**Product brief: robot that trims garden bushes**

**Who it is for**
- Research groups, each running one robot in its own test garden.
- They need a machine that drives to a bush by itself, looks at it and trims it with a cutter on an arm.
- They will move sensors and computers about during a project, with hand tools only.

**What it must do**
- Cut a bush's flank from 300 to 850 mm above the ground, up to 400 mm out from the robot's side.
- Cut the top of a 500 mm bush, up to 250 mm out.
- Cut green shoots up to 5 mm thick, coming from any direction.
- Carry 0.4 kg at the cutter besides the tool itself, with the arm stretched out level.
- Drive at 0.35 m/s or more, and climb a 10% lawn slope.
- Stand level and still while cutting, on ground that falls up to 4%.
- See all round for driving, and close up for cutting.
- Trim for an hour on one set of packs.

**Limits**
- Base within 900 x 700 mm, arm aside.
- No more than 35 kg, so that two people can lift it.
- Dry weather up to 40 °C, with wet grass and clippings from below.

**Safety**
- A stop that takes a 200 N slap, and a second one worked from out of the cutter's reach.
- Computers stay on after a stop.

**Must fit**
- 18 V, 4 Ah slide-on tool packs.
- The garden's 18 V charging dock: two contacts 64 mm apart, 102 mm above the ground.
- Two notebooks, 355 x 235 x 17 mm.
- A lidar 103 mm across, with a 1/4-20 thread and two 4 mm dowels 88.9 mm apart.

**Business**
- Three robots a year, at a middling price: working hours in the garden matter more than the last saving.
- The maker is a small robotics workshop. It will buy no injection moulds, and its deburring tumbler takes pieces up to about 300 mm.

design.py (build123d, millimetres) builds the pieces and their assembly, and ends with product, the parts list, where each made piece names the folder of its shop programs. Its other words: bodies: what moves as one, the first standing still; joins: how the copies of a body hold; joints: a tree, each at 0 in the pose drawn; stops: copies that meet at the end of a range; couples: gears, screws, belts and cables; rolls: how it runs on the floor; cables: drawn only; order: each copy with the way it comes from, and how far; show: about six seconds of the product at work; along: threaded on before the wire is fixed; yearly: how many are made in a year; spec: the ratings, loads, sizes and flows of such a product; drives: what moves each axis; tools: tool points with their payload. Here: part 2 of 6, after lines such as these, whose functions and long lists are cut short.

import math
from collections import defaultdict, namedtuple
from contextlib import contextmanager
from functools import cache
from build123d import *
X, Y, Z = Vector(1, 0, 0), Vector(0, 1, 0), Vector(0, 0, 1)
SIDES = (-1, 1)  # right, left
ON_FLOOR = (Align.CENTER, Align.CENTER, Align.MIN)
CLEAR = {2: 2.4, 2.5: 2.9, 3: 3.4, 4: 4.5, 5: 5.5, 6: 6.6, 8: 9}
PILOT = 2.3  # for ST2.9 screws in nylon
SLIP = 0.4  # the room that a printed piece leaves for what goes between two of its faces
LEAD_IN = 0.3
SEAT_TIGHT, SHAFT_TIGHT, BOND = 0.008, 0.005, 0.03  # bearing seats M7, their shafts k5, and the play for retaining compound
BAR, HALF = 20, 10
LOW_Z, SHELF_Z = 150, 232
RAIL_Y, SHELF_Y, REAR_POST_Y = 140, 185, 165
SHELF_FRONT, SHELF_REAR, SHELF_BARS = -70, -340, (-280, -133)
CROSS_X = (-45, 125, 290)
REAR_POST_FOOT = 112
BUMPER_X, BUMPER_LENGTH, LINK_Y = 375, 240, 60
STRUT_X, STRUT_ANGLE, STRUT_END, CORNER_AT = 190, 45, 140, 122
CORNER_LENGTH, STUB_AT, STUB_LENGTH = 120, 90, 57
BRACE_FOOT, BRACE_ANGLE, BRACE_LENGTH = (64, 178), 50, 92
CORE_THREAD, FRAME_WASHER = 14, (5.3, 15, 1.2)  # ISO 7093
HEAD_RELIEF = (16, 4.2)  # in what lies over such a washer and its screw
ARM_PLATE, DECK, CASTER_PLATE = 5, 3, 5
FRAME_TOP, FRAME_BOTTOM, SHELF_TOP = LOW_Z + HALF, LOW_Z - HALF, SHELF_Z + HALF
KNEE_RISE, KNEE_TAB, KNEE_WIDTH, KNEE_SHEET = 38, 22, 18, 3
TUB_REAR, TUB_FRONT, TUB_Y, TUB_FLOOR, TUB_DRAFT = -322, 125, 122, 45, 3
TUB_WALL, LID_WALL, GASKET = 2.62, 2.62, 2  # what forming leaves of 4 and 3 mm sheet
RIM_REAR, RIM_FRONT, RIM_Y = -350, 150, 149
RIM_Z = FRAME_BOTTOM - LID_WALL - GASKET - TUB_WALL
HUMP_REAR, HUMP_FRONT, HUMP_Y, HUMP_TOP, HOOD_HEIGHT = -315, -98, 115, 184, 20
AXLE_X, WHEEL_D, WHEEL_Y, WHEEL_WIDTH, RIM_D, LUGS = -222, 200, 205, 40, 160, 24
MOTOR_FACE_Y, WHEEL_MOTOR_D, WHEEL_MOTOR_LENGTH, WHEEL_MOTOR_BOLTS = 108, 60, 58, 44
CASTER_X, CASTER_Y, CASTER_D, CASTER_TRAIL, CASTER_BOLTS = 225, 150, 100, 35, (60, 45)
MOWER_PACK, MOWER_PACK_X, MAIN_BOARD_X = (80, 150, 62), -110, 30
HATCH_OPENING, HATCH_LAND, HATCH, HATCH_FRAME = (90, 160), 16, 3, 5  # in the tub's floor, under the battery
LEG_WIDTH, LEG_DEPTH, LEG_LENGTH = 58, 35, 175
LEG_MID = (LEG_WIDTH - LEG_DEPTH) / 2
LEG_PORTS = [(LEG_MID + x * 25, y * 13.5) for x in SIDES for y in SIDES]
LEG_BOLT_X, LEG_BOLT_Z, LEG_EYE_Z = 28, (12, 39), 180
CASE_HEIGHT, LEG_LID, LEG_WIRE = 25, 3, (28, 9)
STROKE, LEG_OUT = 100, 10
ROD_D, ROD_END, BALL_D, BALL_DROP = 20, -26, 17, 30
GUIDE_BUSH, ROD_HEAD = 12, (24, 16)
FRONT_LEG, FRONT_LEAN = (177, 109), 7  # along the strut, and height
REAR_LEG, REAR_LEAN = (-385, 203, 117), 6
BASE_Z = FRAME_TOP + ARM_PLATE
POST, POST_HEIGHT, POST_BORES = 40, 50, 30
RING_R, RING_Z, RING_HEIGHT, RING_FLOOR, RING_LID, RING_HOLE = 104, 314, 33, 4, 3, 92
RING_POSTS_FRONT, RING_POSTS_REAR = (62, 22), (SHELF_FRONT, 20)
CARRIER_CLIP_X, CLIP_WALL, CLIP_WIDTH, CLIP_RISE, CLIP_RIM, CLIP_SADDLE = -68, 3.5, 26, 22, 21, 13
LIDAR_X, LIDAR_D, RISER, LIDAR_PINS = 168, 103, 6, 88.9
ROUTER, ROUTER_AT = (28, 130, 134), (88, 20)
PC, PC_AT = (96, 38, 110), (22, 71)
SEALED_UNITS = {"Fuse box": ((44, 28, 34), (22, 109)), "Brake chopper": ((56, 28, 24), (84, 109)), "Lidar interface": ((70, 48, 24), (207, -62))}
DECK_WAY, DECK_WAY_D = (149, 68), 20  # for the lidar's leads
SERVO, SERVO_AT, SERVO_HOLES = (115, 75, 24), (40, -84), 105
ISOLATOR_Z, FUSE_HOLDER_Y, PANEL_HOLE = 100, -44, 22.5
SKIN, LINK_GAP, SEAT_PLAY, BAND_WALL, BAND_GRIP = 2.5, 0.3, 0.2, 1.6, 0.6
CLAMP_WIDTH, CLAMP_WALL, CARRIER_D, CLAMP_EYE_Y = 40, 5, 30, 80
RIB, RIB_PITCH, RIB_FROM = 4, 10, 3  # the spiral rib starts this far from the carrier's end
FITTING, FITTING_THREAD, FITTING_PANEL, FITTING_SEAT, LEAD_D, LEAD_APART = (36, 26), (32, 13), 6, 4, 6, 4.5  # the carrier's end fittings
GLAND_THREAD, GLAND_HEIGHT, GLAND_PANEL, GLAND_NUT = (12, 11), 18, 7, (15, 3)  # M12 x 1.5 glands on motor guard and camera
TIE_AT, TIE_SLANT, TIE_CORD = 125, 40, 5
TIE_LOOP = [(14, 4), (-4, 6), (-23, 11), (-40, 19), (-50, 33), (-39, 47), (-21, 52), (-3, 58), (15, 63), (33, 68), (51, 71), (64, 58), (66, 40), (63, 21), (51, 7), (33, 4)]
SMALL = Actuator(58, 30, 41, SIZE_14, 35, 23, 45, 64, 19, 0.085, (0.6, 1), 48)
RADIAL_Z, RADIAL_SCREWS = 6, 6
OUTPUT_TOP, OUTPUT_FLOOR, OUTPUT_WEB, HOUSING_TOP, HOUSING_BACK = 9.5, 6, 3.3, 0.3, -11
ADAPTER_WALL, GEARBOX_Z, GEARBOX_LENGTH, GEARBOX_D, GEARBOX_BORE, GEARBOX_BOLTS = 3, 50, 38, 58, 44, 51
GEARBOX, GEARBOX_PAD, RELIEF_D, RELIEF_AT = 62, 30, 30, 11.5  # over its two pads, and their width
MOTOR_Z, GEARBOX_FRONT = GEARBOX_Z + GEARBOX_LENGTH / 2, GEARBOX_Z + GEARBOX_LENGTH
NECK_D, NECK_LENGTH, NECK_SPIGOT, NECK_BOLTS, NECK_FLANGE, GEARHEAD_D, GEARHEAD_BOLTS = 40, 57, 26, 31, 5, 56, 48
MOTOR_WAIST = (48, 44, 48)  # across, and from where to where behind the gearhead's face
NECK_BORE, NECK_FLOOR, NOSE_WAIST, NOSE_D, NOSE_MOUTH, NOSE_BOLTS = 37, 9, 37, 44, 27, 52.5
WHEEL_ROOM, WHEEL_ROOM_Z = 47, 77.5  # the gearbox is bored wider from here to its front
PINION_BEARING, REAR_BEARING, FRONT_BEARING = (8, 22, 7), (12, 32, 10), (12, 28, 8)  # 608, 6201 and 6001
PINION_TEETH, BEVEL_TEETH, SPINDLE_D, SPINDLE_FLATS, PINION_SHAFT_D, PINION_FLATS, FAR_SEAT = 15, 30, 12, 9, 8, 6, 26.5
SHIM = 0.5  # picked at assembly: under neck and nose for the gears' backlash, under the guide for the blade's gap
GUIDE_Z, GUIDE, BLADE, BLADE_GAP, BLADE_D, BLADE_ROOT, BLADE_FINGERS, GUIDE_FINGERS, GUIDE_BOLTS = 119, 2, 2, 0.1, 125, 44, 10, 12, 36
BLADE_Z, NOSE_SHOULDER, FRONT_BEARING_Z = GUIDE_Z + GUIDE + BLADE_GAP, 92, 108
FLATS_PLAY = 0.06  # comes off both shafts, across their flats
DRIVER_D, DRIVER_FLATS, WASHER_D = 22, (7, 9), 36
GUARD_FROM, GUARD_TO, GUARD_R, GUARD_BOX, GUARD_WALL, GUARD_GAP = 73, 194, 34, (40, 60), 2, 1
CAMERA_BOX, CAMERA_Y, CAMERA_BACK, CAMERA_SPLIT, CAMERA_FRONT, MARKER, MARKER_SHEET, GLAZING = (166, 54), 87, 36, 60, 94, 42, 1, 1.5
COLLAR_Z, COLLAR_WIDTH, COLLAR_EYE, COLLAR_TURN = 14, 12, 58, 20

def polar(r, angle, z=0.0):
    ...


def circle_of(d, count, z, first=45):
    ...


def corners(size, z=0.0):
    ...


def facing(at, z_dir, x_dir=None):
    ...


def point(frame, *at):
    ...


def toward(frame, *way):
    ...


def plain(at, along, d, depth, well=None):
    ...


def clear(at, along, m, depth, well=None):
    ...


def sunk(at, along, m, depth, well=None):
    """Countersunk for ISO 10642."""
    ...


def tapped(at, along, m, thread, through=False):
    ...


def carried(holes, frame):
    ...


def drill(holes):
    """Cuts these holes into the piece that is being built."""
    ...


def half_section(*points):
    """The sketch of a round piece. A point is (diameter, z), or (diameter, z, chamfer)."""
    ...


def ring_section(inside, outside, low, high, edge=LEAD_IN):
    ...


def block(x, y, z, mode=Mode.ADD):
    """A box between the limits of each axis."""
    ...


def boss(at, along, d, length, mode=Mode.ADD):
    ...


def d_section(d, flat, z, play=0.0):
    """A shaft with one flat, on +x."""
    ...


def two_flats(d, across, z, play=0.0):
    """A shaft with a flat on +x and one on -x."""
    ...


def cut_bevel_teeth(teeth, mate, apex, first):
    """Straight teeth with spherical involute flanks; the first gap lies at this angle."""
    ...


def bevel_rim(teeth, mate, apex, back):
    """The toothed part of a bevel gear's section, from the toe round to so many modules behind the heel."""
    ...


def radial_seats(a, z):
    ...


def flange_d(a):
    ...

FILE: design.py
@cache
def make_carrier_fitting():
    """The carrier's rib screws into its groove, as far as the insert that grips the two leads. z runs from the panel toward the carrier"""
    (d, length), (thread, long), bore = FITTING, FITTING_THREAD, CARRIER_D - RIB + 0.2
    with BuildPart() as fitting:
        revolve(half_section((0, -long), (thread, -long, 0.8), (thread, 0), (d, 0), (d, length, 1), (bore, length), (bore, FITTING_SEAT), (0, FITTING_SEAT)), Axis.Z)
        rib = Edge.make_helix(RIB_PITCH, length - FITTING_SEAT, (CARRIER_D - RIB) / 2, center=(0, 0, FITTING_SEAT + RIB_FROM))
        sweep(Face(Wire.make_circle(RIB / 2 + 0.1, Plane(origin=rib @ 0, z_dir=rib % 0))), rib, is_frenet=True, mode=Mode.SUBTRACT)
        drill([plain((0, y * LEAD_APART, -long), Z, LEAD_D, long + FITTING_SEAT) for y in SIDES])
    return fitting.part


@cache
def make_fitting_nut():
    with BuildPart() as nut:
        with BuildSketch(Plane.XY.offset(-FITTING_PANEL)):
            RegularPolygon(FITTING[0] / 2, 6, major_radius=False, rotation=30)
            Circle(FITTING_THREAD[0] / 2, mode=Mode.SUBTRACT)
        extrude(amount=-5)
    return nut.part


@cache
def make_gland_nut():
    with BuildPart() as nut:
        with BuildSketch(Plane.XY.offset(-GLAND_PANEL)):
            RegularPolygon(GLAND_NUT[0] / 2, 6, major_radius=False)
            Circle(GLAND_THREAD[0] / 2, mode=Mode.SUBTRACT)
        extrude(amount=-GLAND_NUT[1])
    return nut.part


@cache
def make_gland():
    thread, long = GLAND_THREAD
    with BuildPart() as gland:
        revolve(half_section((0, -long), (thread, -long, 0.5), (thread, GLAND_HEIGHT - 4), (15, GLAND_HEIGHT - 4), (13.5, GLAND_HEIGHT - 1.5), (10, GLAND_HEIGHT), (0, GLAND_HEIGHT)), Axis.Z)
        for z, high in ((0, 3.5), (6, GLAND_HEIGHT - 10)):
            with BuildSketch(Plane.XY.offset(z)):
                RegularPolygon(7.5, 6, major_radius=False)
            extrude(amount=high)
        boss((0, 0, -long), Z, LEAD_D, long + GLAND_HEIGHT, Mode.SUBTRACT)
    return gland.part


@cache
def make_tie():
    """Two turns of cord round forearm and carrier, and their knot."""
    with BuildPart() as cord:
        for z in (-TIE_CORD / 2 - 0.1, TIE_CORD / 2 + 0.1):
            path = Edge.make_spline([(x, y, z) for x, y in TIE_LOOP], periodic=True)
            sweep(Face(Wire.make_circle(TIE_CORD / 2, Plane(origin=path @ 0, z_dir=path % 0))), path)
        boss((*max(TIE_LOOP), -TIE_CORD - 1), Z, TIE_CORD + 2, 2 * TIE_CORD + 2)
    return cord.part


# ---------------------------------------------------------------- trimmer

NECK = Pos(-GEARBOX / 2, 0, MOTOR_Z) * Rot(0, -90, 0)  # z runs out toward the motor
PINION_PIN = plain((-7, 0, -4), X, 2.48, 14)  # driven through the pinion's hub
WHEEL_RIM = bevel_rim(BEVEL_TEETH, PINION_TEETH, MOTOR_Z, 3)
WHEEL_FACE = WHEEL_RIM[0][1]
SPINDLE_END = round(WHEEL_FACE + 0.4, 1)  # short of the wheel's face, so that the end screw clamps wheel, bearings and spacer against the spindle's shoulder
ADAPTER_RECESS = (43, GEARBOX_Z - 1)  # across, and its floor: room for the tallest parts of the last joint's board


def adapter_seats():
    return [h._replace(well=None, at=h.at - h.along * 0.2, sink=7.1) for h in radial_seats(SMALL, RADIAL_Z)]


def adapter_bolts():
    return [clear(p, Z, 3, ADAPTER_WALL) for p in circle_of(GEARBOX_BOLTS, 4, GEARBOX_Z - ADAPTER_WALL)]


@cache
def make_tool_adapter():
    """Its floor is the back wall of the gear chamber, and keeps the grease from the last joint's board."""
    floor, bore, step, top = GEARBOX_Z - ADAPTER_WALL, SMALL.d + 0.1, COLLAR_Z + COLLAR_WIDTH + 1, GEARBOX_Z + 2
    with BuildPart() as adapter:
        revolve(half_section((bore, LINK_GAP, 0.5), (SMALL.sleeve, LINK_GAP, LEAD_IN), (SMALL.sleeve, step), (60, step + 2), (60, GEARBOX_Z, 0.5),
                             (GEARBOX_BORE - 0.05, GEARBOX_Z), (GEARBOX_BORE - 0.05, top, LEAD_IN), (0, top), (0, ADAPTER_RECESS[1]), ADAPTER_RECESS, (ADAPTER_RECESS[0], floor),
                             (flange_d(SMALL) + 1.2, floor), (flange_d(SMALL) + 1.2, -HOUSING_BACK), (bore, -HOUSING_BACK)), Axis.Z)
        drill(adapter_seats() + adapter_bolts())
    return adapter.part


@cache
def make_shim(inside, outside, bolts, first):
    with BuildPart() as shim:
        with BuildSketch():
            Circle(outside / 2)
            Circle(inside / 2 + 0.1, mode=Mode.SUBTRACT)
            with PolarLocations(bolts / 2, 4, first):
                Circle(CLEAR[3] / 2, mode=Mode.SUBTRACT)
        extrude(amount=SHIM)
    return shim.part


SHIMS = {"Neck shim": (NECK_SPIGOT, NECK_D, NECK_BOLTS, 45), "Nose shim": (WHEEL_ROOM, GEARBOX_D, NOSE_BOLTS, 45), "Guide shim": (NOSE_MOUTH, NOSE_D, GUIDE_BOLTS, 0)}


def neck_bolts():
    return [clear(p, -Z, 3, NECK_FLOOR) for p in circle_of(NECK_BOLTS, 4, NECK_FLOOR)]


def gearhead_bolts():
    return [clear(p, Z, 4, NECK_FLANGE) for p in circle_of(GEARHEAD_BOLTS, 4, NECK_LENGTH - NECK_FLANGE, 0)]


def saddle_bolts():
    return [clear((x * 10, GEARBOX / 2 + 4, MOTOR_Z), -Y, 4, 4) for x in SIDES]


def threads_under(holes, m, depth):
    """The tapped holes that the screws of these holes go into."""
    return [tapped(h.at + h.along * h.depth, h.along, m, depth) for h in holes]


def nose_bolts():
    return [clear(p, -Z, 3, NOSE_SHOULDER - GEARBOX_FRONT) for p in circle_of(NOSE_BOLTS, 4, NOSE_SHOULDER)]


def gearbox_holes():
    return threads_under(adapter_bolts(), 3, 8) + threads_under(nose_bolts(), 3, 7) + threads_under(carried(neck_bolts(), NECK), 3, 6) + threads_under(saddle_bolts(), 4, 7.1)


RELIEF = Vector(0, -RELIEF_AT, GEARBOX_Z)
FAR_SEATS = [plain((0, 0, MOTOR_Z), X, d, depth) for d, depth in ((13 - SEAT_TIGHT, FAR_SEAT), (11, FAR_SEAT + 0.6))]  # for the pinion shaft's 686 bearing


@cache
def make_gearbox():
    """Round, with a pad for the motor's neck and one for the cameras."""
    with BuildPart() as box:
        with BuildSketch(Plane.XY.offset(GEARBOX_Z)) as section:
            Circle(GEARBOX_D / 2)
            Rectangle(GEARBOX / 2, GEARBOX_PAD, align=(Align.MAX, Align.CENTER))
            Rectangle(GEARBOX_PAD, GEARBOX / 2, align=(Align.CENTER, Align.MIN))
            fillet(section.vertices().filter_by(lambda v: abs(math.hypot(v.X, v.Y) - GEARBOX_D / 2) < 0.01 and min(abs(v.X), abs(v.Y)) > 1), 5.5)
            Circle(GEARBOX_BORE / 2, mode=Mode.SUBTRACT)
        extrude(amount=GEARBOX_LENGTH)
        boss((0, 0, WHEEL_ROOM_Z), Z, WHEEL_ROOM, GEARBOX_FRONT - WHEEL_ROOM_Z, Mode.SUBTRACT)
        for d, end in ((GEARBOX_BORE, 0), (WHEEL_ROOM, -1)):
            chamfer(box.edges().filter_by(GeomType.CIRCLE).filter_by(lambda e: abs(e.radius - d / 2) < 0.01).sort_by(Axis.Z)[end], LEAD_IN)
        boss(RELIEF, Z, RELIEF_D, GEARBOX_LENGTH, Mode.SUBTRACT)
        boss(NECK.position, X, NECK_SPIGOT, GEARBOX / 2, Mode.SUBTRACT)
        drill(gearbox_holes() + FAR_SEATS)
    return box.part


@cache
def make_motor_neck():
    flange, seat, shoulder = NECK_LENGTH - NECK_FLANGE, PINION_BEARING[1] - SEAT_TIGHT, PINION_BEARING[2]
    with BuildPart() as neck:
        revolve(half_section((seat, -3, LEAD_IN), (NECK_SPIGOT - 0.05, -3, LEAD_IN), (NECK_SPIGOT - 0.05, SHIM), (NECK_D, SHIM, LEAD_IN), (NECK_D, flange),
                             (GEARHEAD_D, flange, LEAD_IN),
                             (GEARHEAD_D, NECK_LENGTH, LEAD_IN), (NECK_BORE, NECK_LENGTH, LEAD_IN), (NECK_BORE, NECK_FLOOR), (19, NECK_FLOOR), (19, shoulder), (seat, shoulder)), Axis.Z)
        drill(neck_bolts() + gearhead_bolts())
    return neck.part


COUPLING_Z, PINION_SHAFT_TOP, PINION_SHAFT_END = 15, 26, -GEARBOX / 2 - FAR_SEAT


@cache
def make_pinion_shaft():
    """It crosses the gearbox under the spindle, with a bearing on each side of the pinion"""
    seat, far = PINION_SHAFT_D - BOND, 6 - BOND
    with BuildPart() as shaft:
        revolve(half_section((0, PINION_SHAFT_END), (5.4, PINION_SHAFT_END), (far, PINION_SHAFT_END + 0.6), (far, -34), (7.8, -32), (7.8, -19), (seat, -18),
                             (seat, PINION_BEARING[2]), (10, PINION_BEARING[2]), (10, NECK_FLOOR), (PINION_SHAFT_D, NECK_FLOOR), (PINION_SHAFT_D, COUPLING_Z), (0, COUPLING_Z)), Axis.Z)
        extrude(two_flats(PINION_SHAFT_D, PINION_FLATS - FLATS_PLAY, COUPLING_Z), PINION_SHAFT_TOP - COUPLING_Z)
        drill([PINION_PIN])
    return shaft.part


@cache
def make_bevel_pinion():
    rim, bore = bevel_rim(PINION_TEETH, BEVEL_TEETH, -GEARBOX / 2, 2.2), PINION_SHAFT_D
    with BuildPart() as pinion:
        revolve(half_section((bore, rim[0][1]), *rim, (14, rim[-1][1]), (14, -1), (11, -1), (11, 0), (bore, 0, LEAD_IN)), Axis.Z)
        cut_bevel_teeth(PINION_TEETH, BEVEL_TEETH, -GEARBOX / 2, 180 / PINION_TEETH)
        drill([PINION_PIN])
    return pinion.part


@cache
def make_bevel_wheel():
    with BuildPart() as wheel:
        revolve(half_section((0, WHEEL_FACE), *WHEEL_RIM, (18, WHEEL_RIM[-1][1]), (18, GEARBOX_FRONT, LEAD_IN), (0, GEARBOX_FRONT)), Axis.Z)
        cut_bevel_teeth(BEVEL_TEETH, PINION_TEETH, MOTOR_Z, 0)
        extrude(two_flats(SPINDLE_D, SPINDLE_FLATS, WHEEL_FACE, BOND), GEARBOX_FRONT - WHEEL_FACE, dir=Z, mode=Mode.SUBTRACT)
    return wheel.part


@cache
def make_coupling():
    with BuildPart() as coupling:
        revolve(half_section((0, COUPLING_Z), (19, COUPLING_Z, 0.5), (19, 45, 0.5), (0, 45)), Axis.Z)
        extrude(two_flats(PINION_SHAFT_D, PINION_FLATS, COUPLING_Z, BOND), PINION_SHAFT_TOP + 0.5 - COUPLING_Z, dir=Z, mode=Mode.SUBTRACT)
        extrude(d_section(12, 5, 31, 0.04), 14, dir=Z, mode=Mode.SUBTRACT)
    return coupling.part


def gearhead_threads():
    return threads_under(gearhead_bolts(), 4, 9)


@cache
def make_cutter_motor():
    """Gearhead, flat motor and encoder."""
    z, (waist, low, high) = NECK_LENGTH, MOTOR_WAIST
    with BuildPart() as motor:
        revolve(half_section((12.1, z - 2), (NECK_BORE - 0.05, z - 2, LEAD_IN), (NECK_BORE - 0.05, z), (GEARHEAD_D, z, 0.5), (GEARHEAD_D, z + low), (waist, z + low),
                             (waist, z + high), (60, z + high, 1), (60, z + 90, 1), (40, z + 90), (40, z + 99, 1), (0, z + 99), (0, z + 20), (12.1, z + 20)), Axis.Z)
        drill(gearhead_threads())
    return motor.part


@cache
def make_cutter_motor_shaft():
    with BuildPart() as shaft:
        boss((0, 0, 46), Z, 12, NECK_LENGTH + 19.9 - 46)
        extrude(d_section(12, 5, 32), 14, dir=Z)
    return shaft.part


def guide_bolts():
    return [sunk(p, -Z, 3, GUIDE) for p in circle_of(GUIDE_BOLTS, 4, GUIDE_Z + GUIDE, 0)]


def spindle_nose_holes():
    return nose_bolts() + threads_under([h._replace(depth=GUIDE + SHIM) for h in guide_bolts()], 3, 7)


@cache
def make_spindle_nose():
    """The two bearings go in from its ends against two shoulders, which hold the spindle both ways. The rear one takes 1900 N at a stall, and bears 3100."""
    spigot, flange, face, shoulder = GEARBOX_FRONT - 2, GEARBOX_FRONT + SHIM, GUIDE_Z - SHIM, GEARBOX_FRONT + REAR_BEARING[2]
    rear, front = REAR_BEARING[1] - SEAT_TIGHT, FRONT_BEARING[1] - SEAT_TIGHT
    with BuildPart() as nose:
        revolve(half_section((rear, spigot, LEAD_IN), (WHEEL_ROOM - 0.05, spigot, LEAD_IN), (WHEEL_ROOM - 0.05, flange), (GEARBOX_D, flange, LEAD_IN),
                             (GEARBOX_D, NOSE_SHOULDER, LEAD_IN), (NOSE_WAIST, NOSE_SHOULDER), (NOSE_WAIST, FRONT_BEARING_Z), (NOSE_D, FRONT_BEARING_Z), (NOSE_D, face, LEAD_IN),
                             (front, face, LEAD_IN), (front, FRONT_BEARING_Z), (25, FRONT_BEARING_Z), (25, shoulder), (rear, shoulder)), Axis.Z)
        drill(spindle_nose_holes())
    return nose.part


def blade_driver(z, play=0.0):
    """Two unequal flats at a right angle: they turn the blade, and take it only with its ground side out."""
    with BuildSketch(Plane.XY.offset(z)) as section:
        Circle((DRIVER_D + play) / 2)
        with Locations(tuple(flat + play / 2 for flat in DRIVER_FLATS)):
            Rectangle(2 * DRIVER_D, 2 * DRIVER_D, align=(Align.MAX, Align.MAX), mode=Mode.INTERSECT)
    return section.sketch


SPINDLE_TOP, FLATS_END = BLADE_Z + BLADE - 0.2, GEARBOX_FRONT + 0.5
SPINDLE_THREAD, END_THREAD = tapped((0, 0, SPINDLE_TOP), -Z, 6, 11), tapped((0, 0, SPINDLE_END), Z, 5, 10)


@cache
def make_spindle():
    shoulder, seat = FRONT_BEARING_Z + FRONT_BEARING[2], SPINDLE_D + SHAFT_TIGHT
    with BuildPart() as spindle:
        revolve(half_section((0, SPINDLE_END), (seat, SPINDLE_END, 0.5), (seat, shoulder), (16, shoulder), (16, shoulder + 1), (26, shoulder + 1), (26, BLADE_Z), (0, BLADE_Z)), Axis.Z)
        for x in SIDES:  # the flats that the wheel turns it by
            block((x * (SPINDLE_FLATS - FLATS_PLAY) / 2, x * SPINDLE_D), (-SPINDLE_D, SPINDLE_D), (SPINDLE_END, FLATS_END), Mode.SUBTRACT)
        extrude(blade_driver(BLADE_Z), SPINDLE_TOP - BLADE_Z)
        drill([SPINDLE_THREAD, END_THREAD])
    return spindle.part


@cache
def make_spindle_spacer():
    with BuildPart() as spacer:
        revolve(ring_section(SPINDLE_D + 0.2, 16, GEARBOX_FRONT + REAR_BEARING[2], FRONT_BEARING_Z, 0.2), Axis.Z)
    return spacer.part


def blade_edges():
    """Root and tip of each finger's two edges, the metal to their left."""
    root, tip, edges = polar(BLADE_ROOT / 2, -180 / BLADE_FINGERS + 4), Vector(BLADE_D / 2, -2), []
    for k in range(BLADE_FINGERS):
        turn = Rot(0, 0, k * 360 / BLADE_FINGERS)
        edges += [(point(turn, root), point(turn, tip)), (point(turn, tip.X, -tip.Y, 0), point(turn, root.X, -root.Y, 0))]
    return edges


BEVEL_ANGLE, BEVEL_FROM = 55, 3


def blade_bevels():
    """The ground lengths: from just off the root out past the tip."""
    bevels = []
    for k, (a, b) in enumerate(blade_edges()):
        way = (b - a).normalized()
        bevels.append((a - way * 3, b - way * BEVEL_FROM) if k % 2 else (a + way * BEVEL_FROM, b + way * 3))
    return bevels


@cache
def make_blade(ground=True):
    with BuildPart() as blade:
        with BuildSketch():
            Polygon(*[(p.X, p.Y) for edge in blade_edges() for p in edge], align=None)
            add(blade_driver(0, 0.2), mode=Mode.SUBTRACT)
        extrude(amount=BLADE)
        for a, b in blade_bevels() if ground else ():
            left, back = Z.cross(b - a).normalized(), (BLADE + 0.1) / math.tan(math.radians(BEVEL_ANGLE))
            wedge = Face(Wire.make_polygon([a, a + left * back + Z * (BLADE + 0.1), a - left * 0.2 + Z * (BLADE + 0.1), a - left * 0.2]))
            extrude(wedge, (b - a).length, dir=(b - a).normalized(), mode=Mode.SUBTRACT)
    return blade.part


@cache
def make_entry_guide():
    """Blunt fingers with an arrowhead and two hooks a side."""
    side = [(BLADE_ROOT / 2 + 1.5, 4.5), (39, 3.8), (39.5, 5), (46, 3), (46.5, 4.5), (53, 2.5), (53.5, 5), (BLADE_D / 2, 1)]
    finger = [(r, -w) for r, w in side] + side[::-1]
    with BuildPart() as guide:
        with BuildSketch(Plane.XY.offset(GUIDE_Z)):
            Polygon(*[tuple(point(Rot(0, 0, k * 360 / GUIDE_FINGERS), r, w, 0))[:2] for k in range(GUIDE_FINGERS) for r, w in finger], align=None)
            Circle(NOSE_MOUTH / 2, mode=Mode.SUBTRACT)
        extrude(amount=GUIDE)
        drill(guide_bolts())
    return guide.part


WASHER_TOP = BLADE_Z + BLADE + 6
WASHER_SEAT = sunk((0, 0, WASHER_TOP), -Z, 6, 6)


@cache
def make_blade_washer():
    low = BLADE_Z + BLADE
    with BuildPart() as washer:
        revolve(half_section((WASHER_SEAT.d, low), (WASHER_D, low), (WASHER_D, low + 1.5), (18, WASHER_TOP), (WASHER_SEAT.sink, WASHER_TOP),
                             (WASHER_SEAT.d, WASHER_TOP - (WASHER_SEAT.sink - WASHER_SEAT.d) / 2)), Axis.Z)
    return washer.part


GUARD_Z = (GUARD_FROM - GEARBOX / 2, GUARD_TO - GEARBOX / 2)
GUARD_WIRE = plain((-39, 0, GUARD_Z[0]), Z, GLAND_THREAD[0] + 0.4, GLAND_PANEL)


def guard_holes():
    return [plain((4, y * (GUARD_R + 2), z), -X, 3.2, 4, well=(6, 20)) for y in SIDES for z in (GUARD_Z[0] + 5, GUARD_Z[1] - 5)]


def guard_section(wall, z):
    with BuildSketch(Plane.XY.offset(z)) as section:
        Circle(GUARD_R - wall)
        with Locations((wall - GUARD_BOX[1], 0)):
            RectangleRounded(GUARD_BOX[1], GUARD_BOX[0] - 2 * wall, 5 - wall, align=(Align.MIN, Align.CENTER))
        fillet(section.vertices().filter_by(lambda v: -GUARD_R < v.X < -GUARD_R / 2), 12 + wall)
    return section.sketch


@cache
def make_motor_guard(front):
    """The two halves that clamp the neck, and by a rib the waist between gearhead and motor; the rear one has the box for the motor's plugs."""
    way, (low, high) = 1 if front else -1, GUARD_Z
    with BuildPart() as guard:
        extrude(guard_section(0, low), high - low)
        fillet(guard.edges().group_by(Axis.Z)[-1] + guard.edges().group_by(Axis.Z)[0], 2)
        for h in guard_holes():
            boss(h.at, -X, 9, 16)
        extrude(guard_section(GUARD_WALL, low + GUARD_WALL + 1), high - low - 2 * GUARD_WALL - 1, mode=Mode.SUBTRACT)
        boss(GUARD_WIRE.at, Z, 17, GUARD_WIRE.depth)
        revolve(ring_section(MOTOR_WAIST[0], 2 * GUARD_R - GUARD_WALL, NECK_LENGTH + MOTOR_WAIST[1] + 0.2, NECK_LENGTH + MOTOR_WAIST[2] - 0.2), Axis.Z)
        block((way * GUARD_GAP / 2, -way * 80), (-60, 60), (low - 1, high + 1), Mode.SUBTRACT)
        boss((0, 0, low), Z, NECK_D, GUARD_WALL + 1, Mode.SUBTRACT)
        drill(guard_holes() if front else [h._replace(d=PILOT, depth=14.5, well=None) for h in guard_holes()] + [GUARD_WIRE])
    return guard.part


CAMERA_BOTTOM, CAMERA_TOP = CAMERA_Y - CAMERA_BOX[1] / 2, CAMERA_Y + CAMERA_BOX[1] / 2
MODULE_Z, CAMERA_WALL = CAMERA_BACK + 12, 2
CAMERA_WIRE = plain((0, CAMERA_TOP + 5, CAMERA_BACK + 2.5), -Y, GLAND_THREAD[0] + 0.4, 30)


def saddle_holes():
    return [plain((x * 10, CAMERA_BOTTOM + 9, CAMERA_BACK - 4), Z, 3.2, 4) for x in SIDES]


@cache
def make_camera_saddle():
    top = GEARBOX / 2
    with BuildPart() as saddle:
        block((-18, 18), (top, top + 4), (GEARBOX_Z + 1, GEARBOX_FRONT - 2))
        with BuildSketch(Plane.YZ.offset(-18)):
            Polygon((top + 2, CAMERA_BACK - 4), (CAMERA_BOTTOM + 18, CAMERA_BACK - 4), (CAMERA_BOTTOM + 18, CAMERA_BACK), (CAMERA_BOTTOM - 0.1, CAMERA_BACK),
                    (CAMERA_BOTTOM - 0.1, CAMERA_SPLIT - 2), (top + 4, GEARBOX_FRONT - 2), (top + 2, GEARBOX_FRONT - 2), align=None)
        extrude(amount=36)
        for x in SIDES:
            block((x * 5, x * 15), (top + 4, CAMERA_BOTTOM), (CAMERA_BACK + 3, GEARBOX_FRONT), Mode.SUBTRACT)
        drill(saddle_bolts() + saddle_holes())
    return saddle.part


def hood_holes():
    return [plain((x * 76, CAMERA_Y + y * 20, CAMERA_SPLIT - 4), Z, 3.2, 4, well=(6, CAMERA_SPLIT - CAMERA_BACK)) for x in SIDES for y in SIDES]


def module_holes():
    return [plain((x * 64, CAMERA_Y, MODULE_Z + 2), -Z, 3.2, 2) for x in SIDES]


def camera_section(wall, z):
    with BuildSketch(Plane.XY.offset(z)) as section:
        with Locations((0, CAMERA_Y)):
            RectangleRounded(CAMERA_BOX[0] - 2 * wall, CAMERA_BOX[1] - 2 * wall, max(4 - wall, 1))
    return section.sketch


END_PAD, TOP_PAD, PAD_Z = CAMERA_BOX[0] / 2 + 3, CAMERA_TOP + 5, CAMERA_FRONT - 25
CAMERA_LID, CAMERA_LID_X = (54, 46, 2), -46
BACK_PAD = CAMERA_BACK - CAMERA_LID[2]
CAMERA_LID_SCREWS = [plain(p + Vector(CAMERA_LID_X, CAMERA_Y), Z, 3.2, CAMERA_LID[2]) for p in corners((MARKER + 6, 24), BACK_PAD)]

@cache
def make_camera_back():
    with BuildPart() as back:
        extrude(camera_section(0, CAMERA_BACK), CAMERA_SPLIT - CAMERA_BACK)
        for x in SIDES:
            block((x * (END_PAD - 2.7), x * END_PAD), (CAMERA_Y - 24, CAMERA_Y + 24), (PAD_Z - 24, PAD_Z + 24))
            block((x * (END_PAD - 4), x * END_PAD), (CAMERA_Y - 22, CAMERA_Y + 22), (PAD_Z - 24, CAMERA_SPLIT))
            for k in range(5):
                block((x * (32 + 10 * k), x * (35 + 10 * k)), (CAMERA_TOP - 1, CAMERA_TOP + 2), (CAMERA_BACK + 2, CAMERA_SPLIT))
        for k in range(4):
            block((32 + 10 * k, 35 + 10 * k), (CAMERA_BOTTOM, CAMERA_TOP + 2), (BACK_PAD, CAMERA_BACK + 2))
        block((-11, 11), (TOP_PAD - CAMERA_WIRE.depth - 3, TOP_PAD), (CAMERA_WIRE.at.Z - 10, CAMERA_BACK))
        block((-24, 24), (CAMERA_TOP - 1, TOP_PAD), (CAMERA_BACK, CAMERA_SPLIT))
        block((-24, 24), (TOP_PAD - 2.7, TOP_PAD), (CAMERA_BACK, PAD_Z + 24))
        extrude(camera_section(CAMERA_WALL, CAMERA_BACK + CAMERA_WALL), CAMERA_SPLIT - CAMERA_BACK - CAMERA_WALL, mode=Mode.SUBTRACT)
        for h in hood_holes():
            boss(h.at + Z * 4, -Z, 11, CAMERA_SPLIT - CAMERA_BACK - 1)
        for h in module_holes():
            boss(h.at - Z * 2, -Z, 7, MODULE_Z - CAMERA_BACK - 1)
        for h in saddle_holes():
            boss(h.at + Z * 5, Z, 7, 10)
        for h in CAMERA_LID_SCREWS:
            boss(h.at + Z * (h.depth + 1), Z, 7, 8)
        block((CAMERA_LID_X - 13, CAMERA_LID_X + 19), (CAMERA_Y - 15, CAMERA_Y + 15), (CAMERA_BACK, CAMERA_BACK + CAMERA_WALL), Mode.SUBTRACT)
        block((-9, 9), (TOP_PAD - GLAND_THREAD[1] - 1, TOP_PAD - GLAND_PANEL), (CAMERA_WIRE.at.Z - GLAND_NUT[0] / 2 - 0.2, MODULE_Z), Mode.SUBTRACT)  # holds the gland's nut
        drill([h._replace(d=PILOT, depth=10.2) for h in CAMERA_LID_SCREWS])
        drill(hood_holes() + [CAMERA_WIRE] + [h._replace(d=PILOT, depth=10.5) for h in module_holes()] + [h._replace(d=PILOT, depth=14) for h in saddle_holes()])
    return back.part


@cache
def make_camera_lid():
    """It covers the camera module's plug, and carries the rear marker."""
    with BuildPart() as lid:
        with BuildSketch(Plane.XY.offset(BACK_PAD)):
            with Locations((CAMERA_LID_X, CAMERA_Y)):
                RectangleRounded(*CAMERA_LID[:2], 3)
        extrude(amount=CAMERA_LID[2])
        drill(CAMERA_LID_SCREWS)
    return lid.part


@cache
def make_camera_hood():
    with BuildPart() as hood:
        extrude(camera_section(0, CAMERA_SPLIT), CAMERA_FRONT - CAMERA_SPLIT)
        for k in range(-6, 7):
            block((12 * k - 1.5, 12 * k + 1.5), (CAMERA_BOTTOM - 2, CAMERA_TOP + 2), (CAMERA_SPLIT, CAMERA_FRONT))
        extrude(camera_section(CAMERA_WALL + 2, CAMERA_SPLIT), CAMERA_FRONT - CAMERA_SPLIT, mode=Mode.SUBTRACT)
        extrude(camera_section(CAMERA_WALL, CAMERA_SPLIT), CAMERA_FRONT - CAMERA_SPLIT - 6, mode=Mode.SUBTRACT)
        extrude(camera_section(CAMERA_WALL - 0.2, CAMERA_FRONT - 3), 3, mode=Mode.SUBTRACT)
        for h in hood_holes():
            boss(h.at + Z * 4, Z, 11, 12)
        drill([h._replace(d=PILOT, depth=14.5, well=None) for h in hood_holes()])
    return hood.part


@cache
def make_camera_window():
    with BuildPart() as window:
        extrude(camera_section(CAMERA_WALL, 0), GLAZING)
    return window.part


@cache
def make_tool_cameras():
    """Two stereo pairs on one board, with M12 lenses: baselines of 50 and 100."""
    with BuildPart() as module:
        block((-69, 69), (CAMERA_Y - 15, CAMERA_Y + 19), (MODULE_Z, MODULE_Z + 2))
        for x, y in ((-25, 8), (25, 8), (-50, -5), (50, -5)):
            block((x - 9, x + 9), (CAMERA_Y + y - 9, CAMERA_Y + y + 9), (MODULE_Z + 2, MODULE_Z + 16))
            boss((x, CAMERA_Y + y, MODULE_Z + 16), Z, 14, 20)
            boss((x, CAMERA_Y + y, MODULE_Z + 35), Z, 10, 1, Mode.SUBTRACT)
        drill(module_holes())
    return module.part


@cache
def make_marker_plate():
    with BuildPart() as plate:
        with BuildSketch():
            RectangleRounded(MARKER, MARKER, 1)
        extrude(amount=MARKER_SHEET)
    return plate.part


COLLAR_SCREW = plain((-SMALL.sleeve / 2 - 8, -5, COLLAR_Z + COLLAR_WIDTH / 2), Y, 3.2, 5)


@cache
def make_carrier_collar():
    with BuildPart() as collar:
        with BuildSketch(Plane.XY.offset(COLLAR_Z)):
            Circle(SMALL.sleeve / 2 + 4)
            with Locations((COLLAR_SCREW.at.X + 1, 3)):
                Rectangle(12, 16)
        extrude(amount=COLLAR_WIDTH)
        with BuildSketch(Plane.XY.offset(COLLAR_Z)):  # the eye for the carrier's fitting
            with Locations((COLLAR_EYE, 0)):
                Circle(CLIP_RIM)
                Rectangle(COLLAR_EYE, FITTING[0], align=(Align.MAX, Align.CENTER))
                Circle(FITTING_THREAD[0] / 2 + 0.25, mode=Mode.SUBTRACT)
        extrude(amount=FITTING_PANEL)
        boss((0, 0, COLLAR_Z), Z, SMALL.sleeve + 0.04, COLLAR_WIDTH, Mode.SUBTRACT)
        block((COLLAR_SCREW.at.X - 12, COLLAR_SCREW.at.X + 12), (-0.6, 0.6), (COLLAR_Z, COLLAR_Z + COLLAR_WIDTH), Mode.SUBTRACT)
        drill([COLLAR_SCREW, COLLAR_SCREW._replace(d=PILOT, depth=16)])
    return collar.part


# ---------------------------------------------------------------- stabiliser legs: z up the rod from where it leaves the housing, x toward the motor

CASE_TOP, HEAD_Z = LEG_LENGTH + CASE_HEIGHT, GUIDE_BUSH + STROKE - LEG_OUT


def leg_section(z=0.0):
    with BuildSketch(Plane.XY.offset(z)) as section:
        with Locations((LEG_MID, 0)):
            RectangleRounded(LEG_WIDTH, LEG_DEPTH, 3)
    return section.sketch


def leg_bolts(side=1):
    """Through the leg toward the frame, which lies on that side."""
    return [clear((LEG_BOLT_X, -side * LEG_DEPTH / 2, z), side * Y, 5, LEG_DEPTH) for z in LEG_BOLT_Z]


@cache
def make_leg_housing():
    with BuildPart() as housing:
        extrude(leg_section(), LEG_LENGTH)
        boss((0, 0, 0), Z, ROD_HEAD[0] + 0.2, HEAD_Z + ROD_HEAD[1] + LEG_OUT, Mode.SUBTRACT)
        drill(leg_bolts())
    return housing.part


@cache
def make_rod_guide():
    with BuildPart() as guide:
        extrude(leg_section(-2), 2)
        boss((0, 0, 0), Z, ROD_HEAD[0] + 0.2, GUIDE_BUSH)
        boss((0, 0, -2), Z, ROD_D + 0.1, GUIDE_BUSH + 2, Mode.SUBTRACT)
    return guide.part


STUD_THREAD = 13
ROD_THREAD = tapped((0, 0, ROD_END), Z, 12, STUD_THREAD + 4)


@cache
def make_leg_rod():
    top = HEAD_Z + ROD_HEAD[1]
    with BuildPart() as rod:
        revolve(half_section((0, ROD_END), (ROD_D, ROD_END, 0.5), (ROD_D, HEAD_Z), (ROD_HEAD[0], HEAD_Z), (ROD_HEAD[0], top), (0, top)), Axis.Z)
        drill([ROD_THREAD])
    return rod.part


BALL_NECK = 11
BALL_NECK_Z = -BALL_DROP + math.sqrt(BALL_D**2 - BALL_NECK**2) / 2
STUD_CONE, STUD_RELIEF = ((BALL_NECK, -10.5), (BALL_D, -7.5)), (9.5, 0, 3)


@cache
def make_ball_stud():
    """The ball is bare; it takes a clip-on levelling disc for soft ground."""
    relief, _, wide = STUD_RELIEF
    with BuildPart() as stud:
        revolve(half_section((0, BALL_NECK_Z), (BALL_NECK, BALL_NECK_Z), *STUD_CONE, (BALL_D, 0, LEAD_IN), (relief, 0), (relief, wide), (12, wide),
                             (12, STUD_THREAD, 1), (0, STUD_THREAD)), Axis.Z)
        with Locations((0, 0, -BALL_DROP)):
            Sphere(BALL_D / 2)
    return stud.part


def case_side_threads():
    return [tapped((LEG_MID, y * LEG_DEPTH / 2, LEG_EYE_Z), -y * Y, 4, 6.1) for y in SIDES]


@cache
def make_gear_case():
    with BuildPart() as case:
        extrude(leg_section(LEG_LENGTH), CASE_HEIGHT)
        drill(case_side_threads())
    return case.part


@cache
def make_case_lid():
    """With the actuator's rear eye and the heads of its four screws."""
    top = CASE_TOP + LEG_LID
    with BuildPart() as lid:
        extrude(leg_section(CASE_TOP), LEG_LID)
        boss((0, 0, top), Z, 14, 12)
        chamfer(lid.edges().group_by(Axis.Z)[-1], 1.5)
        drill([plain((-8, 0, top + 6), X, 6, 16)])
        for x, y in LEG_PORTS:
            boss((x, y, top), Z, 5.5, 3)
            boss((x, y, top + 1.5), Z, 2.5, 1.5, Mode.SUBTRACT)
    return lid.part


# ---------------------------------------------------------------- what holds the legs to the frame; side is -1 on the right and 1 on the left


def strut_frame(side):
    """x runs out along the outrigger."""
    return Pos(STRUT_X, side * RAIL_Y, 0) * Rot(0, 0, side * STRUT_ANGLE)


def front_leg(side):
    """In the outrigger's frame."""
    lean = math.radians(FRONT_LEAN)
    return facing((FRONT_LEG[0], side * LEG_MID, FRONT_LEG[1]), (-math.sin(lean), 0, math.cos(lean)), (0, -side, 0))


def rear_leg(side):
    lean = math.sin(math.radians(REAR_LEAN))
    up = Vector(lean, -side * lean, math.sqrt(1 - 2 * lean**2))
    return facing((REAR_LEG[0], side * REAR_LEG[1], REAR_LEG[2]), up, up.cross(X * -side).normalized())


def cut_leg(frame):
    """Takes away all that lies behind the leg's face."""
    add(frame * Pos(LEG_MID, 0, 100) * Solid.make_box(200, LEG_DEPTH, 400, Plane(origin=(-100, -LEG_DEPTH / 2, -200))), mode=Mode.SUBTRACT)


def insert_holes(frame, side):
    """For the heat-set inserts behind the leg's two bolts."""
    return [h._replace(at=h.at + h.along * LEG_DEPTH, d=6, depth=8) for h in carried(leg_bolts(side), frame)]


FRONT_SHOE_SCREW = clear((STRUT_END + 5, 0, LOW_Z), -X, 5, 5, well=(10.5, 20))


@cache
def make_front_shoe(side):
    with BuildPart() as shoe:
        block((STRUT_END, STRUT_END + 24), (side * 12, -side * 26), (FRONT_LEG[1] + 1, FRAME_TOP + 3))
        block((STRUT_END - 6, STRUT_END), (-HALF, HALF), (FRAME_TOP + SLIP, FRAME_TOP + 3))
        block((STRUT_END - 6, STRUT_END), (-HALF, HALF), (FRAME_BOTTOM - 8, FRAME_BOTTOM))  # the leg lifts the outrigger by this ledge
        cut_leg(front_leg(side))
        inserts = insert_holes(front_leg(side), -side)
        drill([FRONT_SHOE_SCREW] + inserts + [h._replace(d=5.4, depth=11.5) for h in inserts])
    return shoe.part


BRACE = facing((BRACE_FOOT[0], 0, BRACE_FOOT[1]), (math.cos(math.radians(BRACE_ANGLE)), 0, math.sin(math.radians(BRACE_ANGLE))), Y)
BRACE_FOOT_SCREW = clear((BRACE_FOOT[0] - 26, 0, FRAME_TOP + 5), -Z, 5, 5, well=(10.5, 20))
BRACE_SCREWS = carried([clear((0, 0, -6), Z, 5, 6, well=(10.5, 30)), clear((0, 0, BRACE_LENGTH + 6), -Z, 5, 6, well=(10.5, 40))], BRACE)
BRACE_EYE = carried([clear((LEG_MID, LEG_DEPTH / 2 + 5, LEG_EYE_Z), -Y, 4, 5)], front_leg(-1))[0]


def cut_brace():
    add(BRACE * Solid.make_box(BAR + 0.3, BAR + 0.3, BRACE_LENGTH, Plane(origin=(-HALF - 0.15, -HALF - 0.15, 0))), mode=Mode.SUBTRACT)


@cache
def make_brace_foot():
    x = BRACE_FOOT[0]
    with BuildPart() as foot:
        with BuildSketch(Plane.XZ):
            Polygon((x - 34, FRAME_TOP), (x + 16, FRAME_TOP), (x + 16, FRAME_TOP + 14), (x - 8, FRAME_TOP + 32), (x - 20, FRAME_TOP + 14), (x - 20, FRAME_TOP + 5),
                    (x - 34, FRAME_TOP + 5), align=None)
        extrude(amount=HALF + 3, both=True)
        cut_brace()
        drill([BRACE_FOOT_SCREW, BRACE_SCREWS[0]])
    return foot.part


@cache
def make_brace_head():
    top, face = point(BRACE, 0, 0, BRACE_LENGTH), lambda out, z: tuple(point(front_leg(-1), LEG_MID, LEG_DEPTH / 2 + out, z))[::2]
    with BuildPart() as head:
        with BuildSketch(Plane.XZ):
            Polygon(face(0, 120), face(0, CASE_TOP), face(5, CASE_TOP), face(5, LEG_EYE_Z - 8), (top.X - 14, top.Z + 6), (top.X + 7, top.Z - 13), align=None)
        extrude(amount=HALF + 3, both=True)
        cut_brace()
        drill([BRACE_EYE, BRACE_SCREWS[1]])
    return head.part


def rear_shoe_screw(side):
    return clear((SHELF_REAR - HALF - 5, side * REAR_POST_Y, FRAME_BOTTOM), X, 5, 5, well=(10.5, 15))


@cache
def make_rear_shoe(side):
    back = SHELF_REAR - HALF
    with BuildPart() as shoe:
        block((back - 25, back), (side * (REAR_POST_Y - HALF), side * (REAR_POST_Y + 22)), (REAR_POST_FOOT, FRAME_TOP + 8))
        block((back, back + 1.5), (side * REAR_POST_Y - 2.85, side * REAR_POST_Y + 2.85), (REAR_POST_FOOT, FRAME_BOTTOM - 8))
        block((back - 25, back + 12), (side * (REAR_POST_Y - HALF), side * (REAR_POST_Y + HALF)), (REAR_POST_FOOT - 8, REAR_POST_FOOT))  # the post stands on this ledge
        cut_leg(rear_leg(side))
        inserts = insert_holes(rear_leg(side), side)
        drill([rear_shoe_screw(side)] + inserts + [h._replace(d=5.4, depth=11.5) for h in inserts])
    return shoe.part


def rear_eye(side):
    return carried([clear((LEG_MID, side * (LEG_DEPTH / 2 + 5), LEG_EYE_Z), -side * Y, 4, 5, well=(8.5, 10))], rear_leg(side))[0]


def rear_post_screw(side):
    return clear((SHELF_REAR, side * REAR_POST_Y, SHELF_TOP + 5), -Z, 5, 5, well=(10.5, 70))


@cache
def make_rear_bracket(side):
    back, eye, screw = SHELF_REAR - HALF, rear_eye(side), rear_post_screw(side)
    with BuildPart() as bracket:
        with BuildSketch(Plane.XZ.offset(-side * (REAR_POST_Y + 8))):
            Polygon((back - 8, SHELF_TOP), (back + 18, SHELF_TOP), (back + 18, SHELF_TOP + 20), (back + 8, SHELF_TOP + 46), (back + 8, SHELF_TOP + 62),
                    (back - 8, SHELF_TOP + 62), align=None)
        extrude(amount=17, both=True)
        cut_leg(rear_leg(side))
        drill([eye, plain(eye.at - Z * 17 + Y * side * 10, eye.along, 8, 15), screw])
        # The post screw's well is open to the slope, and the eye screw's seat runs out into it
        block((screw.at.X, back + 18), (screw.at.Y - screw.well[0] / 2, screw.at.Y + screw.well[0] / 2), (SHELF_TOP + 20, SHELF_TOP + 62), Mode.SUBTRACT)
        with Locations(facing(eye.at, -eye.along, toward(rear_leg(side), -X))):
            Box(abs(eye.at.Y - screw.at.Y), *eye.well, align=(Align.MAX, Align.CENTER, Align.MIN), mode=Mode.SUBTRACT)
    return bracket.part


# ---------------------------------------------------------------- frame


@cache
def slotted_profile(size, slot, lip, wide, floor, core, bores=0):
    h, rib = size / 2, size * 0.053
    side = [(slot / 2, h), (slot / 2, h - lip), (wide / 2, h - lip), (wide / 2, wide / 2 + rib), (floor - rib, floor)]
    with BuildSketch() as profile:
        RectangleRounded(size, size, size * 0.075)
        with PolarLocations(0, 4):
            Polygon(*side[::-1], *[(-x, y) for x, y in side], align=None, mode=Mode.SUBTRACT)
        Circle(core / 2, mode=Mode.SUBTRACT)
        if bores:
            with GridLocations(bores, bores, 2, 2):
                Circle(2.5, mode=Mode.SUBTRACT)
    return profile.sketch


PROFILE_20, PROFILE_40 = (BAR, 6, 1.8, 11, 3.9, 4.2), (POST, 8, 4, 18, 8, 6.8, POST_BORES)

# A member runs along z. ends: which are tapped; across_x, across_y: where screws cross it; mitres: at its start and its end
Member = namedtuple("Member", "length ends across_x across_y mitres", defaults=((), (), (0, 0)))
RAIL_FROM, STRUT_FROM, SHELF_HALF = SHELF_FRONT + HALF, HALF * math.sqrt(2), SHELF_Y + HALF
INNER_WIDTH, SHELF_UNDER = 2 * (RAIL_Y - HALF), SHELF_Z - HALF
both_sides = lambda half, *offsets: tuple(half + s * y for y in offsets for s in SIDES)
MEMBERS = {
    "Side rail": Member(STRUT_X + (CORNER_AT - HALF) * math.sqrt(2) - RAIL_FROM, (0,), tuple(x - RAIL_FROM for x in CROSS_X), (), (0, 45)),
    "Cross member": Member(INNER_WIDTH, (0, 1)),
    "Front cross member": Member(INNER_WIDTH, (0, 1), both_sides(INNER_WIDTH / 2, LINK_Y)),
    "Nose link": Member(BUMPER_X - CROSS_X[2] - BAR, (0, 1)),
    "Bumper bar": Member(BUMPER_LENGTH, (), both_sides(BUMPER_LENGTH / 2, LINK_Y)),
    "Outrigger": Member(STRUT_END - STRUT_FROM, (1,), (CORNER_AT - STRUT_FROM,), (), (45, 0)),
    "Corner bar": Member(CORNER_LENGTH, (0,), (STUB_AT - HALF,)),
    "Nose stub": Member(STUB_LENGTH, (0,)),
    "Leg brace": Member(BRACE_LENGTH, (0, 1)),
    "Shelf post": Member(SHELF_UNDER - FRAME_BOTTOM, (1,), (HALF,)),
    "Rear post": Member(SHELF_UNDER - REAR_POST_FOOT, (1,), (), (LOW_Z - REAR_POST_FOOT,)),
    "Tail cross member": Member(2 * (REAR_POST_Y - HALF), (0, 1)),
    "Shelf front": Member(2 * SHELF_HALF, (), both_sides(SHELF_HALF, SHELF_Y), both_sides(SHELF_HALF, RAIL_Y, RING_POSTS_REAR[1])),
    "Shelf rear": Member(2 * SHELF_HALF, (), both_sides(SHELF_HALF, SHELF_Y), both_sides(SHELF_HALF, REAR_POST_Y)),
    "Shelf rail": Member(SHELF_FRONT - SHELF_REAR - BAR, (0, 1), tuple(x - SHELF_REAR - HALF for x in SHELF_BARS)),
    "Shelf bar": Member(2 * (SHELF_Y - HALF), (0, 1)),
    "Front ring post": Member(RING_Z - BASE_Z, (0, 1)),
    "Rear ring post": Member(RING_Z - SHELF_TOP, (0, 1)),
}


def member_holes(name):
    m = MEMBERS[name]
    return ([tapped((0, 0, end * m.length), Z * (1 - 2 * end), 5, CORE_THREAD, through=True) for end in m.ends]
            + [clear((HALF, 0, z), -X, 5, BAR) for z in m.across_x] + [clear((0, HALF, z), -Y, 5, BAR) for z in m.across_y])


@cache
def make_member(name):
    m = MEMBERS[name]
    with BuildPart() as bar:
        extrude(Pos(0, 0, -HALF * bool(m.mitres[0])) * slotted_profile(*PROFILE_20), m.length + HALF * any(m.mitres))
        for z, mitre, keep in zip((0, m.length), m.mitres, (Keep.TOP, Keep.BOTTOM)):
            if mitre:
                split(bisect_by=Plane(origin=(0, 0, z), z_dir=(-math.tan(math.radians(mitre)), 0, 1)), keep=keep)
        drill(member_holes(name))
    return bar.part


def arm_post_threads():
    return [tapped(p, Z, 6, 14, through=True) for p in corners((POST_BORES, POST_BORES))]


@cache
def make_arm_post():
    with BuildPart() as post:
        extrude(slotted_profile(*PROFILE_40), POST_HEIGHT)
        drill(arm_post_threads())
    return post.part


def down_through(thickness, m, *spots, z=0.0):
    return [clear((x, y, z + thickness), -Z, m, thickness) for x, y in spots]


def up_through(thickness, m, *spots, z=0.0):
    return [clear((x, y, z), Z, m, thickness) for x, y in spots]


def mirrored(*spots):
    return [(x, side * y) for x, y in spots for side in SIDES]


def plate(outline, thickness, holes, corner=3):
    with BuildPart() as sheet:
        with BuildSketch() as flat:
            Polygon(*outline, align=None)
            fillet(flat.vertices(), corner)
        extrude(amount=thickness, dir=Z)
        drill(holes)
    return sheet.part


def unit_screws(name, sheet):
    (long, _, _), (x, y) = SEALED_UNITS[name]
    return up_through(sheet, 4, *[(x + s * (long / 2 - 8), y) for s in SIDES])


ARM_PLATE_HOLES = {
    "rails": down_through(ARM_PLATE, 5, *mirrored((18, RAIL_Y), (100, RAIL_Y))),
    "cross": down_through(ARM_PLATE, 5, *mirrored((CROSS_X[0], 38))),
    "post": up_through(ARM_PLATE, 6, *mirrored((-POST_BORES / 2, POST_BORES / 2), (POST_BORES / 2, POST_BORES / 2))),
    "ring posts": up_through(ARM_PLATE, 5, *mirrored(RING_POSTS_FRONT)),
    "router": up_through(ARM_PLATE, 4, *[(ROUTER_AT[0], ROUTER_AT[1] + s * 45) for s in SIDES]),
    "pc": up_through(ARM_PLATE, 4, *[(PC_AT[0] + s * 35, PC_AT[1]) for s in SIDES]),
    "spare": up_through(ARM_PLATE, 4, (-3, 75), (87, 75), (93, -32), (93, 38)),  # router and PC can change places, each turned by 90 degrees
    "24 V": unit_screws("Fuse box", ARM_PLATE) + unit_screws("Brake chopper", ARM_PLATE),
    "servo": [tapped((SERVO_AT[0] + s * SERVO_HOLES / 2, SERVO_AT[1], ARM_PLATE), -Z, 4, ARM_PLATE, through=True) for s in SIDES],
}


@cache
def make_arm_plate():
    half = [(CROSS_X[0] - HALF, RAIL_Y - 16), (6, RAIL_Y - 16), (6, RAIL_Y + HALF), (CROSS_X[1] - HALF - 1, RAIL_Y + HALF)]
    return plate([(x, -y) for x, y in half] + half[::-1], ARM_PLATE, sum(ARM_PLATE_HOLES.values(), []))


DECK_HOLES = [down_through(DECK, 5, *mirrored((x, 100))) for x in CROSS_X[1:]]
LIDAR_SCREW = plain((LIDAR_X, 0, 0), Z, 6.8, DECK)
INTERFACE_SCREWS = carried(unit_screws("Lidar interface", DECK), Pos(0, 0, DECK) * Rot(180, 0, 0))


@cache
def make_deck():
    rear, front, y = CROSS_X[1] - HALF, CROSS_X[2] + HALF + 12, INNER_WIDTH / 2
    ties = [plain((x, y, 0), Z, 6, DECK) for x, y in mirrored((235, 40), (262, 75))]
    spare = plain((LIDAR_X + 65, 0, 0), Z, LIDAR_SCREW.d, DECK)  # a second place for the lidar
    holes = sum(DECK_HOLES, []) + INTERFACE_SCREWS + ties + [LIDAR_SCREW, spare, plain((*DECK_WAY, 0), Z, DECK_WAY_D, DECK)]
    return plate([(rear, -y), (front, -y), (front, y), (rear, y)], DECK, holes, 6)


@cache
def make_deck_grommet():
    d = DECK_WAY_D
    with BuildPart() as grommet:
        revolve(half_section((d - 5, -2, 0.8), (d - 1, -2), (d + 1.6, 0), (d, 0), (d, DECK), (d + 4, DECK), (d + 4, DECK + 2, 1), (d - 5, DECK + 2, 0.8)), Axis.Z)
    return grommet.part


def riser_pins():
    return [plain((0, y * LIDAR_PINS / 2, RISER), -Z, 4, RISER) for y in SIDES]


@cache
def make_lidar_riser():
    with BuildPart() as riser:
        Cylinder(LIDAR_D / 2 + 2, RISER, align=ON_FLOOR)
        drill(riser_pins() + [plain((0, 0, 0), Z, LIDAR_SCREW.d, RISER)])
    return riser.part


def caster_holes():
    return [clear(p, Z, 5, 3) for p in corners(CASTER_BOLTS, -3)]


def caster_plate_spots():
    """On the left: two under the rail, two under the cross member, which takes the leg's moment, two under the outrigger and one under the corner bar."""
    on_strut = lambda x, y: tuple(point(strut_frame(1), x, y, 0))[:2]
    return [(CASTER_X - 50, RAIL_Y), (CASTER_X + 52, RAIL_Y), (CROSS_X[2], 100), (CROSS_X[2], 42), on_strut(88, 0), on_strut(108, 0), on_strut(CORNER_AT, -36)]


def caster_plate_holes():
    return up_through(CASTER_PLATE, 5, *caster_plate_spots()) + [tapped((CASTER_X + p.X, CASTER_Y + p.Y, 0), Z, 5, CASTER_PLATE, through=True) for p in corners(CASTER_BOLTS)]


@cache
def make_caster_plate():
    return plate([(164, 114), (232, 114), (278, 30), (302, 30), (302, 158), (316, 203), (276, 242), (164, 168)], CASTER_PLATE, caster_plate_holes(), 6)


KNEE_PATH = [(KNEE_RISE + KNEE_TAB, 0), (KNEE_RISE, 0), (0, KNEE_RISE), (0, KNEE_RISE + KNEE_TAB)]
KNEE_RADIUS = 4
KNEE_HOLES = [clear((KNEE_RISE + KNEE_TAB - 7, 0, KNEE_SHEET), -Z, 5, KNEE_SHEET), clear((KNEE_SHEET, 0, KNEE_RISE + KNEE_TAB - 7), -X, 5, KNEE_SHEET)]


def bent_section(path, thickness, radius):
    """A strip on XZ whose outside follows this path and which turns to its right."""
    with BuildSketch(Plane.XZ) as section:
        with BuildLine():
            offset(FilletPolyline(*path, radius=radius + thickness), thickness, side=Side.RIGHT, kind=Kind.INTERSECTION)
        make_face()
    return section.sketch


@cache
def make_knee_brace():
    with BuildPart() as knee:
        extrude(bent_section(KNEE_PATH, KNEE_SHEET, KNEE_RADIUS), KNEE_WIDTH / 2, both=True)
        drill(KNEE_HOLES)
    return knee.part


STRIP_Y, STRIP_LENGTH, STRIP = 70, 96, 6
STRIP_HOLES = [sunk((0, y * 34, 5), -Z, 5, 5, well=(11.4, STRIP - 5)) for y in SIDES]


@cache
def make_bumper_strip():
    with BuildPart() as strip:
        Box(BAR - 1, STRIP_LENGTH, STRIP, align=ON_FLOOR)
        chamfer(strip.edges().group_by(Axis.Z)[-1], 1)
        drill(STRIP_HOLES + [plain((0, y * (STRIP_Y - LINK_Y), 0), Z, *HEAD_RELIEF) for y in SIDES])
    return strip.part


STRIKE_HOLES = down_through(3, 5, (0, -11), (0, 11))


@cache
def make_strike_plate():
    return plate([(-9.5, -20), (9.5, -20), (9.5, 20), (-9.5, 20)], 3, STRIKE_HOLES, 6)




def mound(x, y, height, grown):
    """The face of a forming tool on z = 0, grown by a wall."""
    with BuildPart() as tool:
        block((RIM_REAR - 30, RIM_FRONT + 30), (-RIM_Y - 30, RIM_Y + 30), (-10, grown))
        with BuildSketch():
            with Locations((sum(x) / 2, 0)):
                RectangleRounded(x[1] - x[0] + 2 * grown, 2 * (y + grown), 30 + grown)
        extrude(amount=height + grown, taper=TUB_DRAFT)
        fillet(tool.edges().group_by(Axis.Z)[-1], 8 + grown)
        fillet(tool.edges().filter_by(lambda e: abs(e.center().Z - grown) < 0.01 and abs(e.center().Y) < RIM_Y and RIM_REAR < e.center().X < RIM_FRONT), 6 - grown)
    return tool.part


TUB = Pos(0, 0, RIM_Z + TUB_WALL) * Rot(180, 0, 0)  # it is formed upside down
TUB_TOOL = ((TUB_REAR + TUB_WALL, TUB_FRONT - TUB_WALL), TUB_Y - TUB_WALL, RIM_Z - TUB_FLOOR)
LID_Z = FRAME_BOTTOM - LID_WALL
LID_TOOL = ((HUMP_REAR + LID_WALL, HUMP_FRONT - LID_WALL), HUMP_Y - LID_WALL, HUMP_TOP - FRAME_BOTTOM)
RIM_SPOTS = [mirrored((-50, RAIL_Y), (85, RAIL_Y)), mirrored((SHELF_REAR, 80))]
BRACKET_SPOTS, BRIDGE_SPOTS = [(x * 24, y) for x in SIDES for y in (-14, -34)], [(x * 16, -19) for x in SIDES]
MOWER_PACK_SPOTS, CARRIER_SPOTS = mirrored((MOWER_PACK_X, 50)), mirrored((MAIN_BOARD_X, 30))
HATCH_SPOTS = [(MOWER_PACK_X + way * x, y) for way in SIDES for x, y in mirrored(((HATCH_OPENING[0] + HATCH_LAND) / 2, 35), (33, (HATCH_OPENING[1] + HATCH_LAND) / 2))]
HOOD_X, NOSE_WIRE_Z = (HUMP_REAR + HUMP_FRONT) / 2, 115
HOOD_SPOTS, LID_WIRE = mirrored((HOOD_X - 75, 80), (HOOD_X + 75, 80)), (-72, -100)
KEYPAD, KEYPAD_X, KEYPAD_WIRE_X = (50, 80, 0.8), HOOD_X + 5, HOOD_X + 22
ISOLATOR = Pos(TUB_TOOL[0][0] + (RIM_Z + TUB_WALL - ISOLATOR_Z) * math.tan(math.radians(TUB_DRAFT)), 0, ISOLATOR_Z) * Rot(0, -90 - TUB_DRAFT, 0)  # in the tub's rear wall
FUSE_HOLDER = Pos(0, FUSE_HOLDER_Y, 0) * ISOLATOR


def tub_floor_holes():
    brackets = mirrored(*[(AXLE_X + x, MOTOR_FACE_Y + y) for x, y in BRACKET_SPOTS])
    return up_through(TUB_WALL, 4, *brackets, *HATCH_SPOTS, z=TUB_FLOOR), up_through(TUB_WALL, 3, *CARRIER_SPOTS, z=TUB_FLOOR)
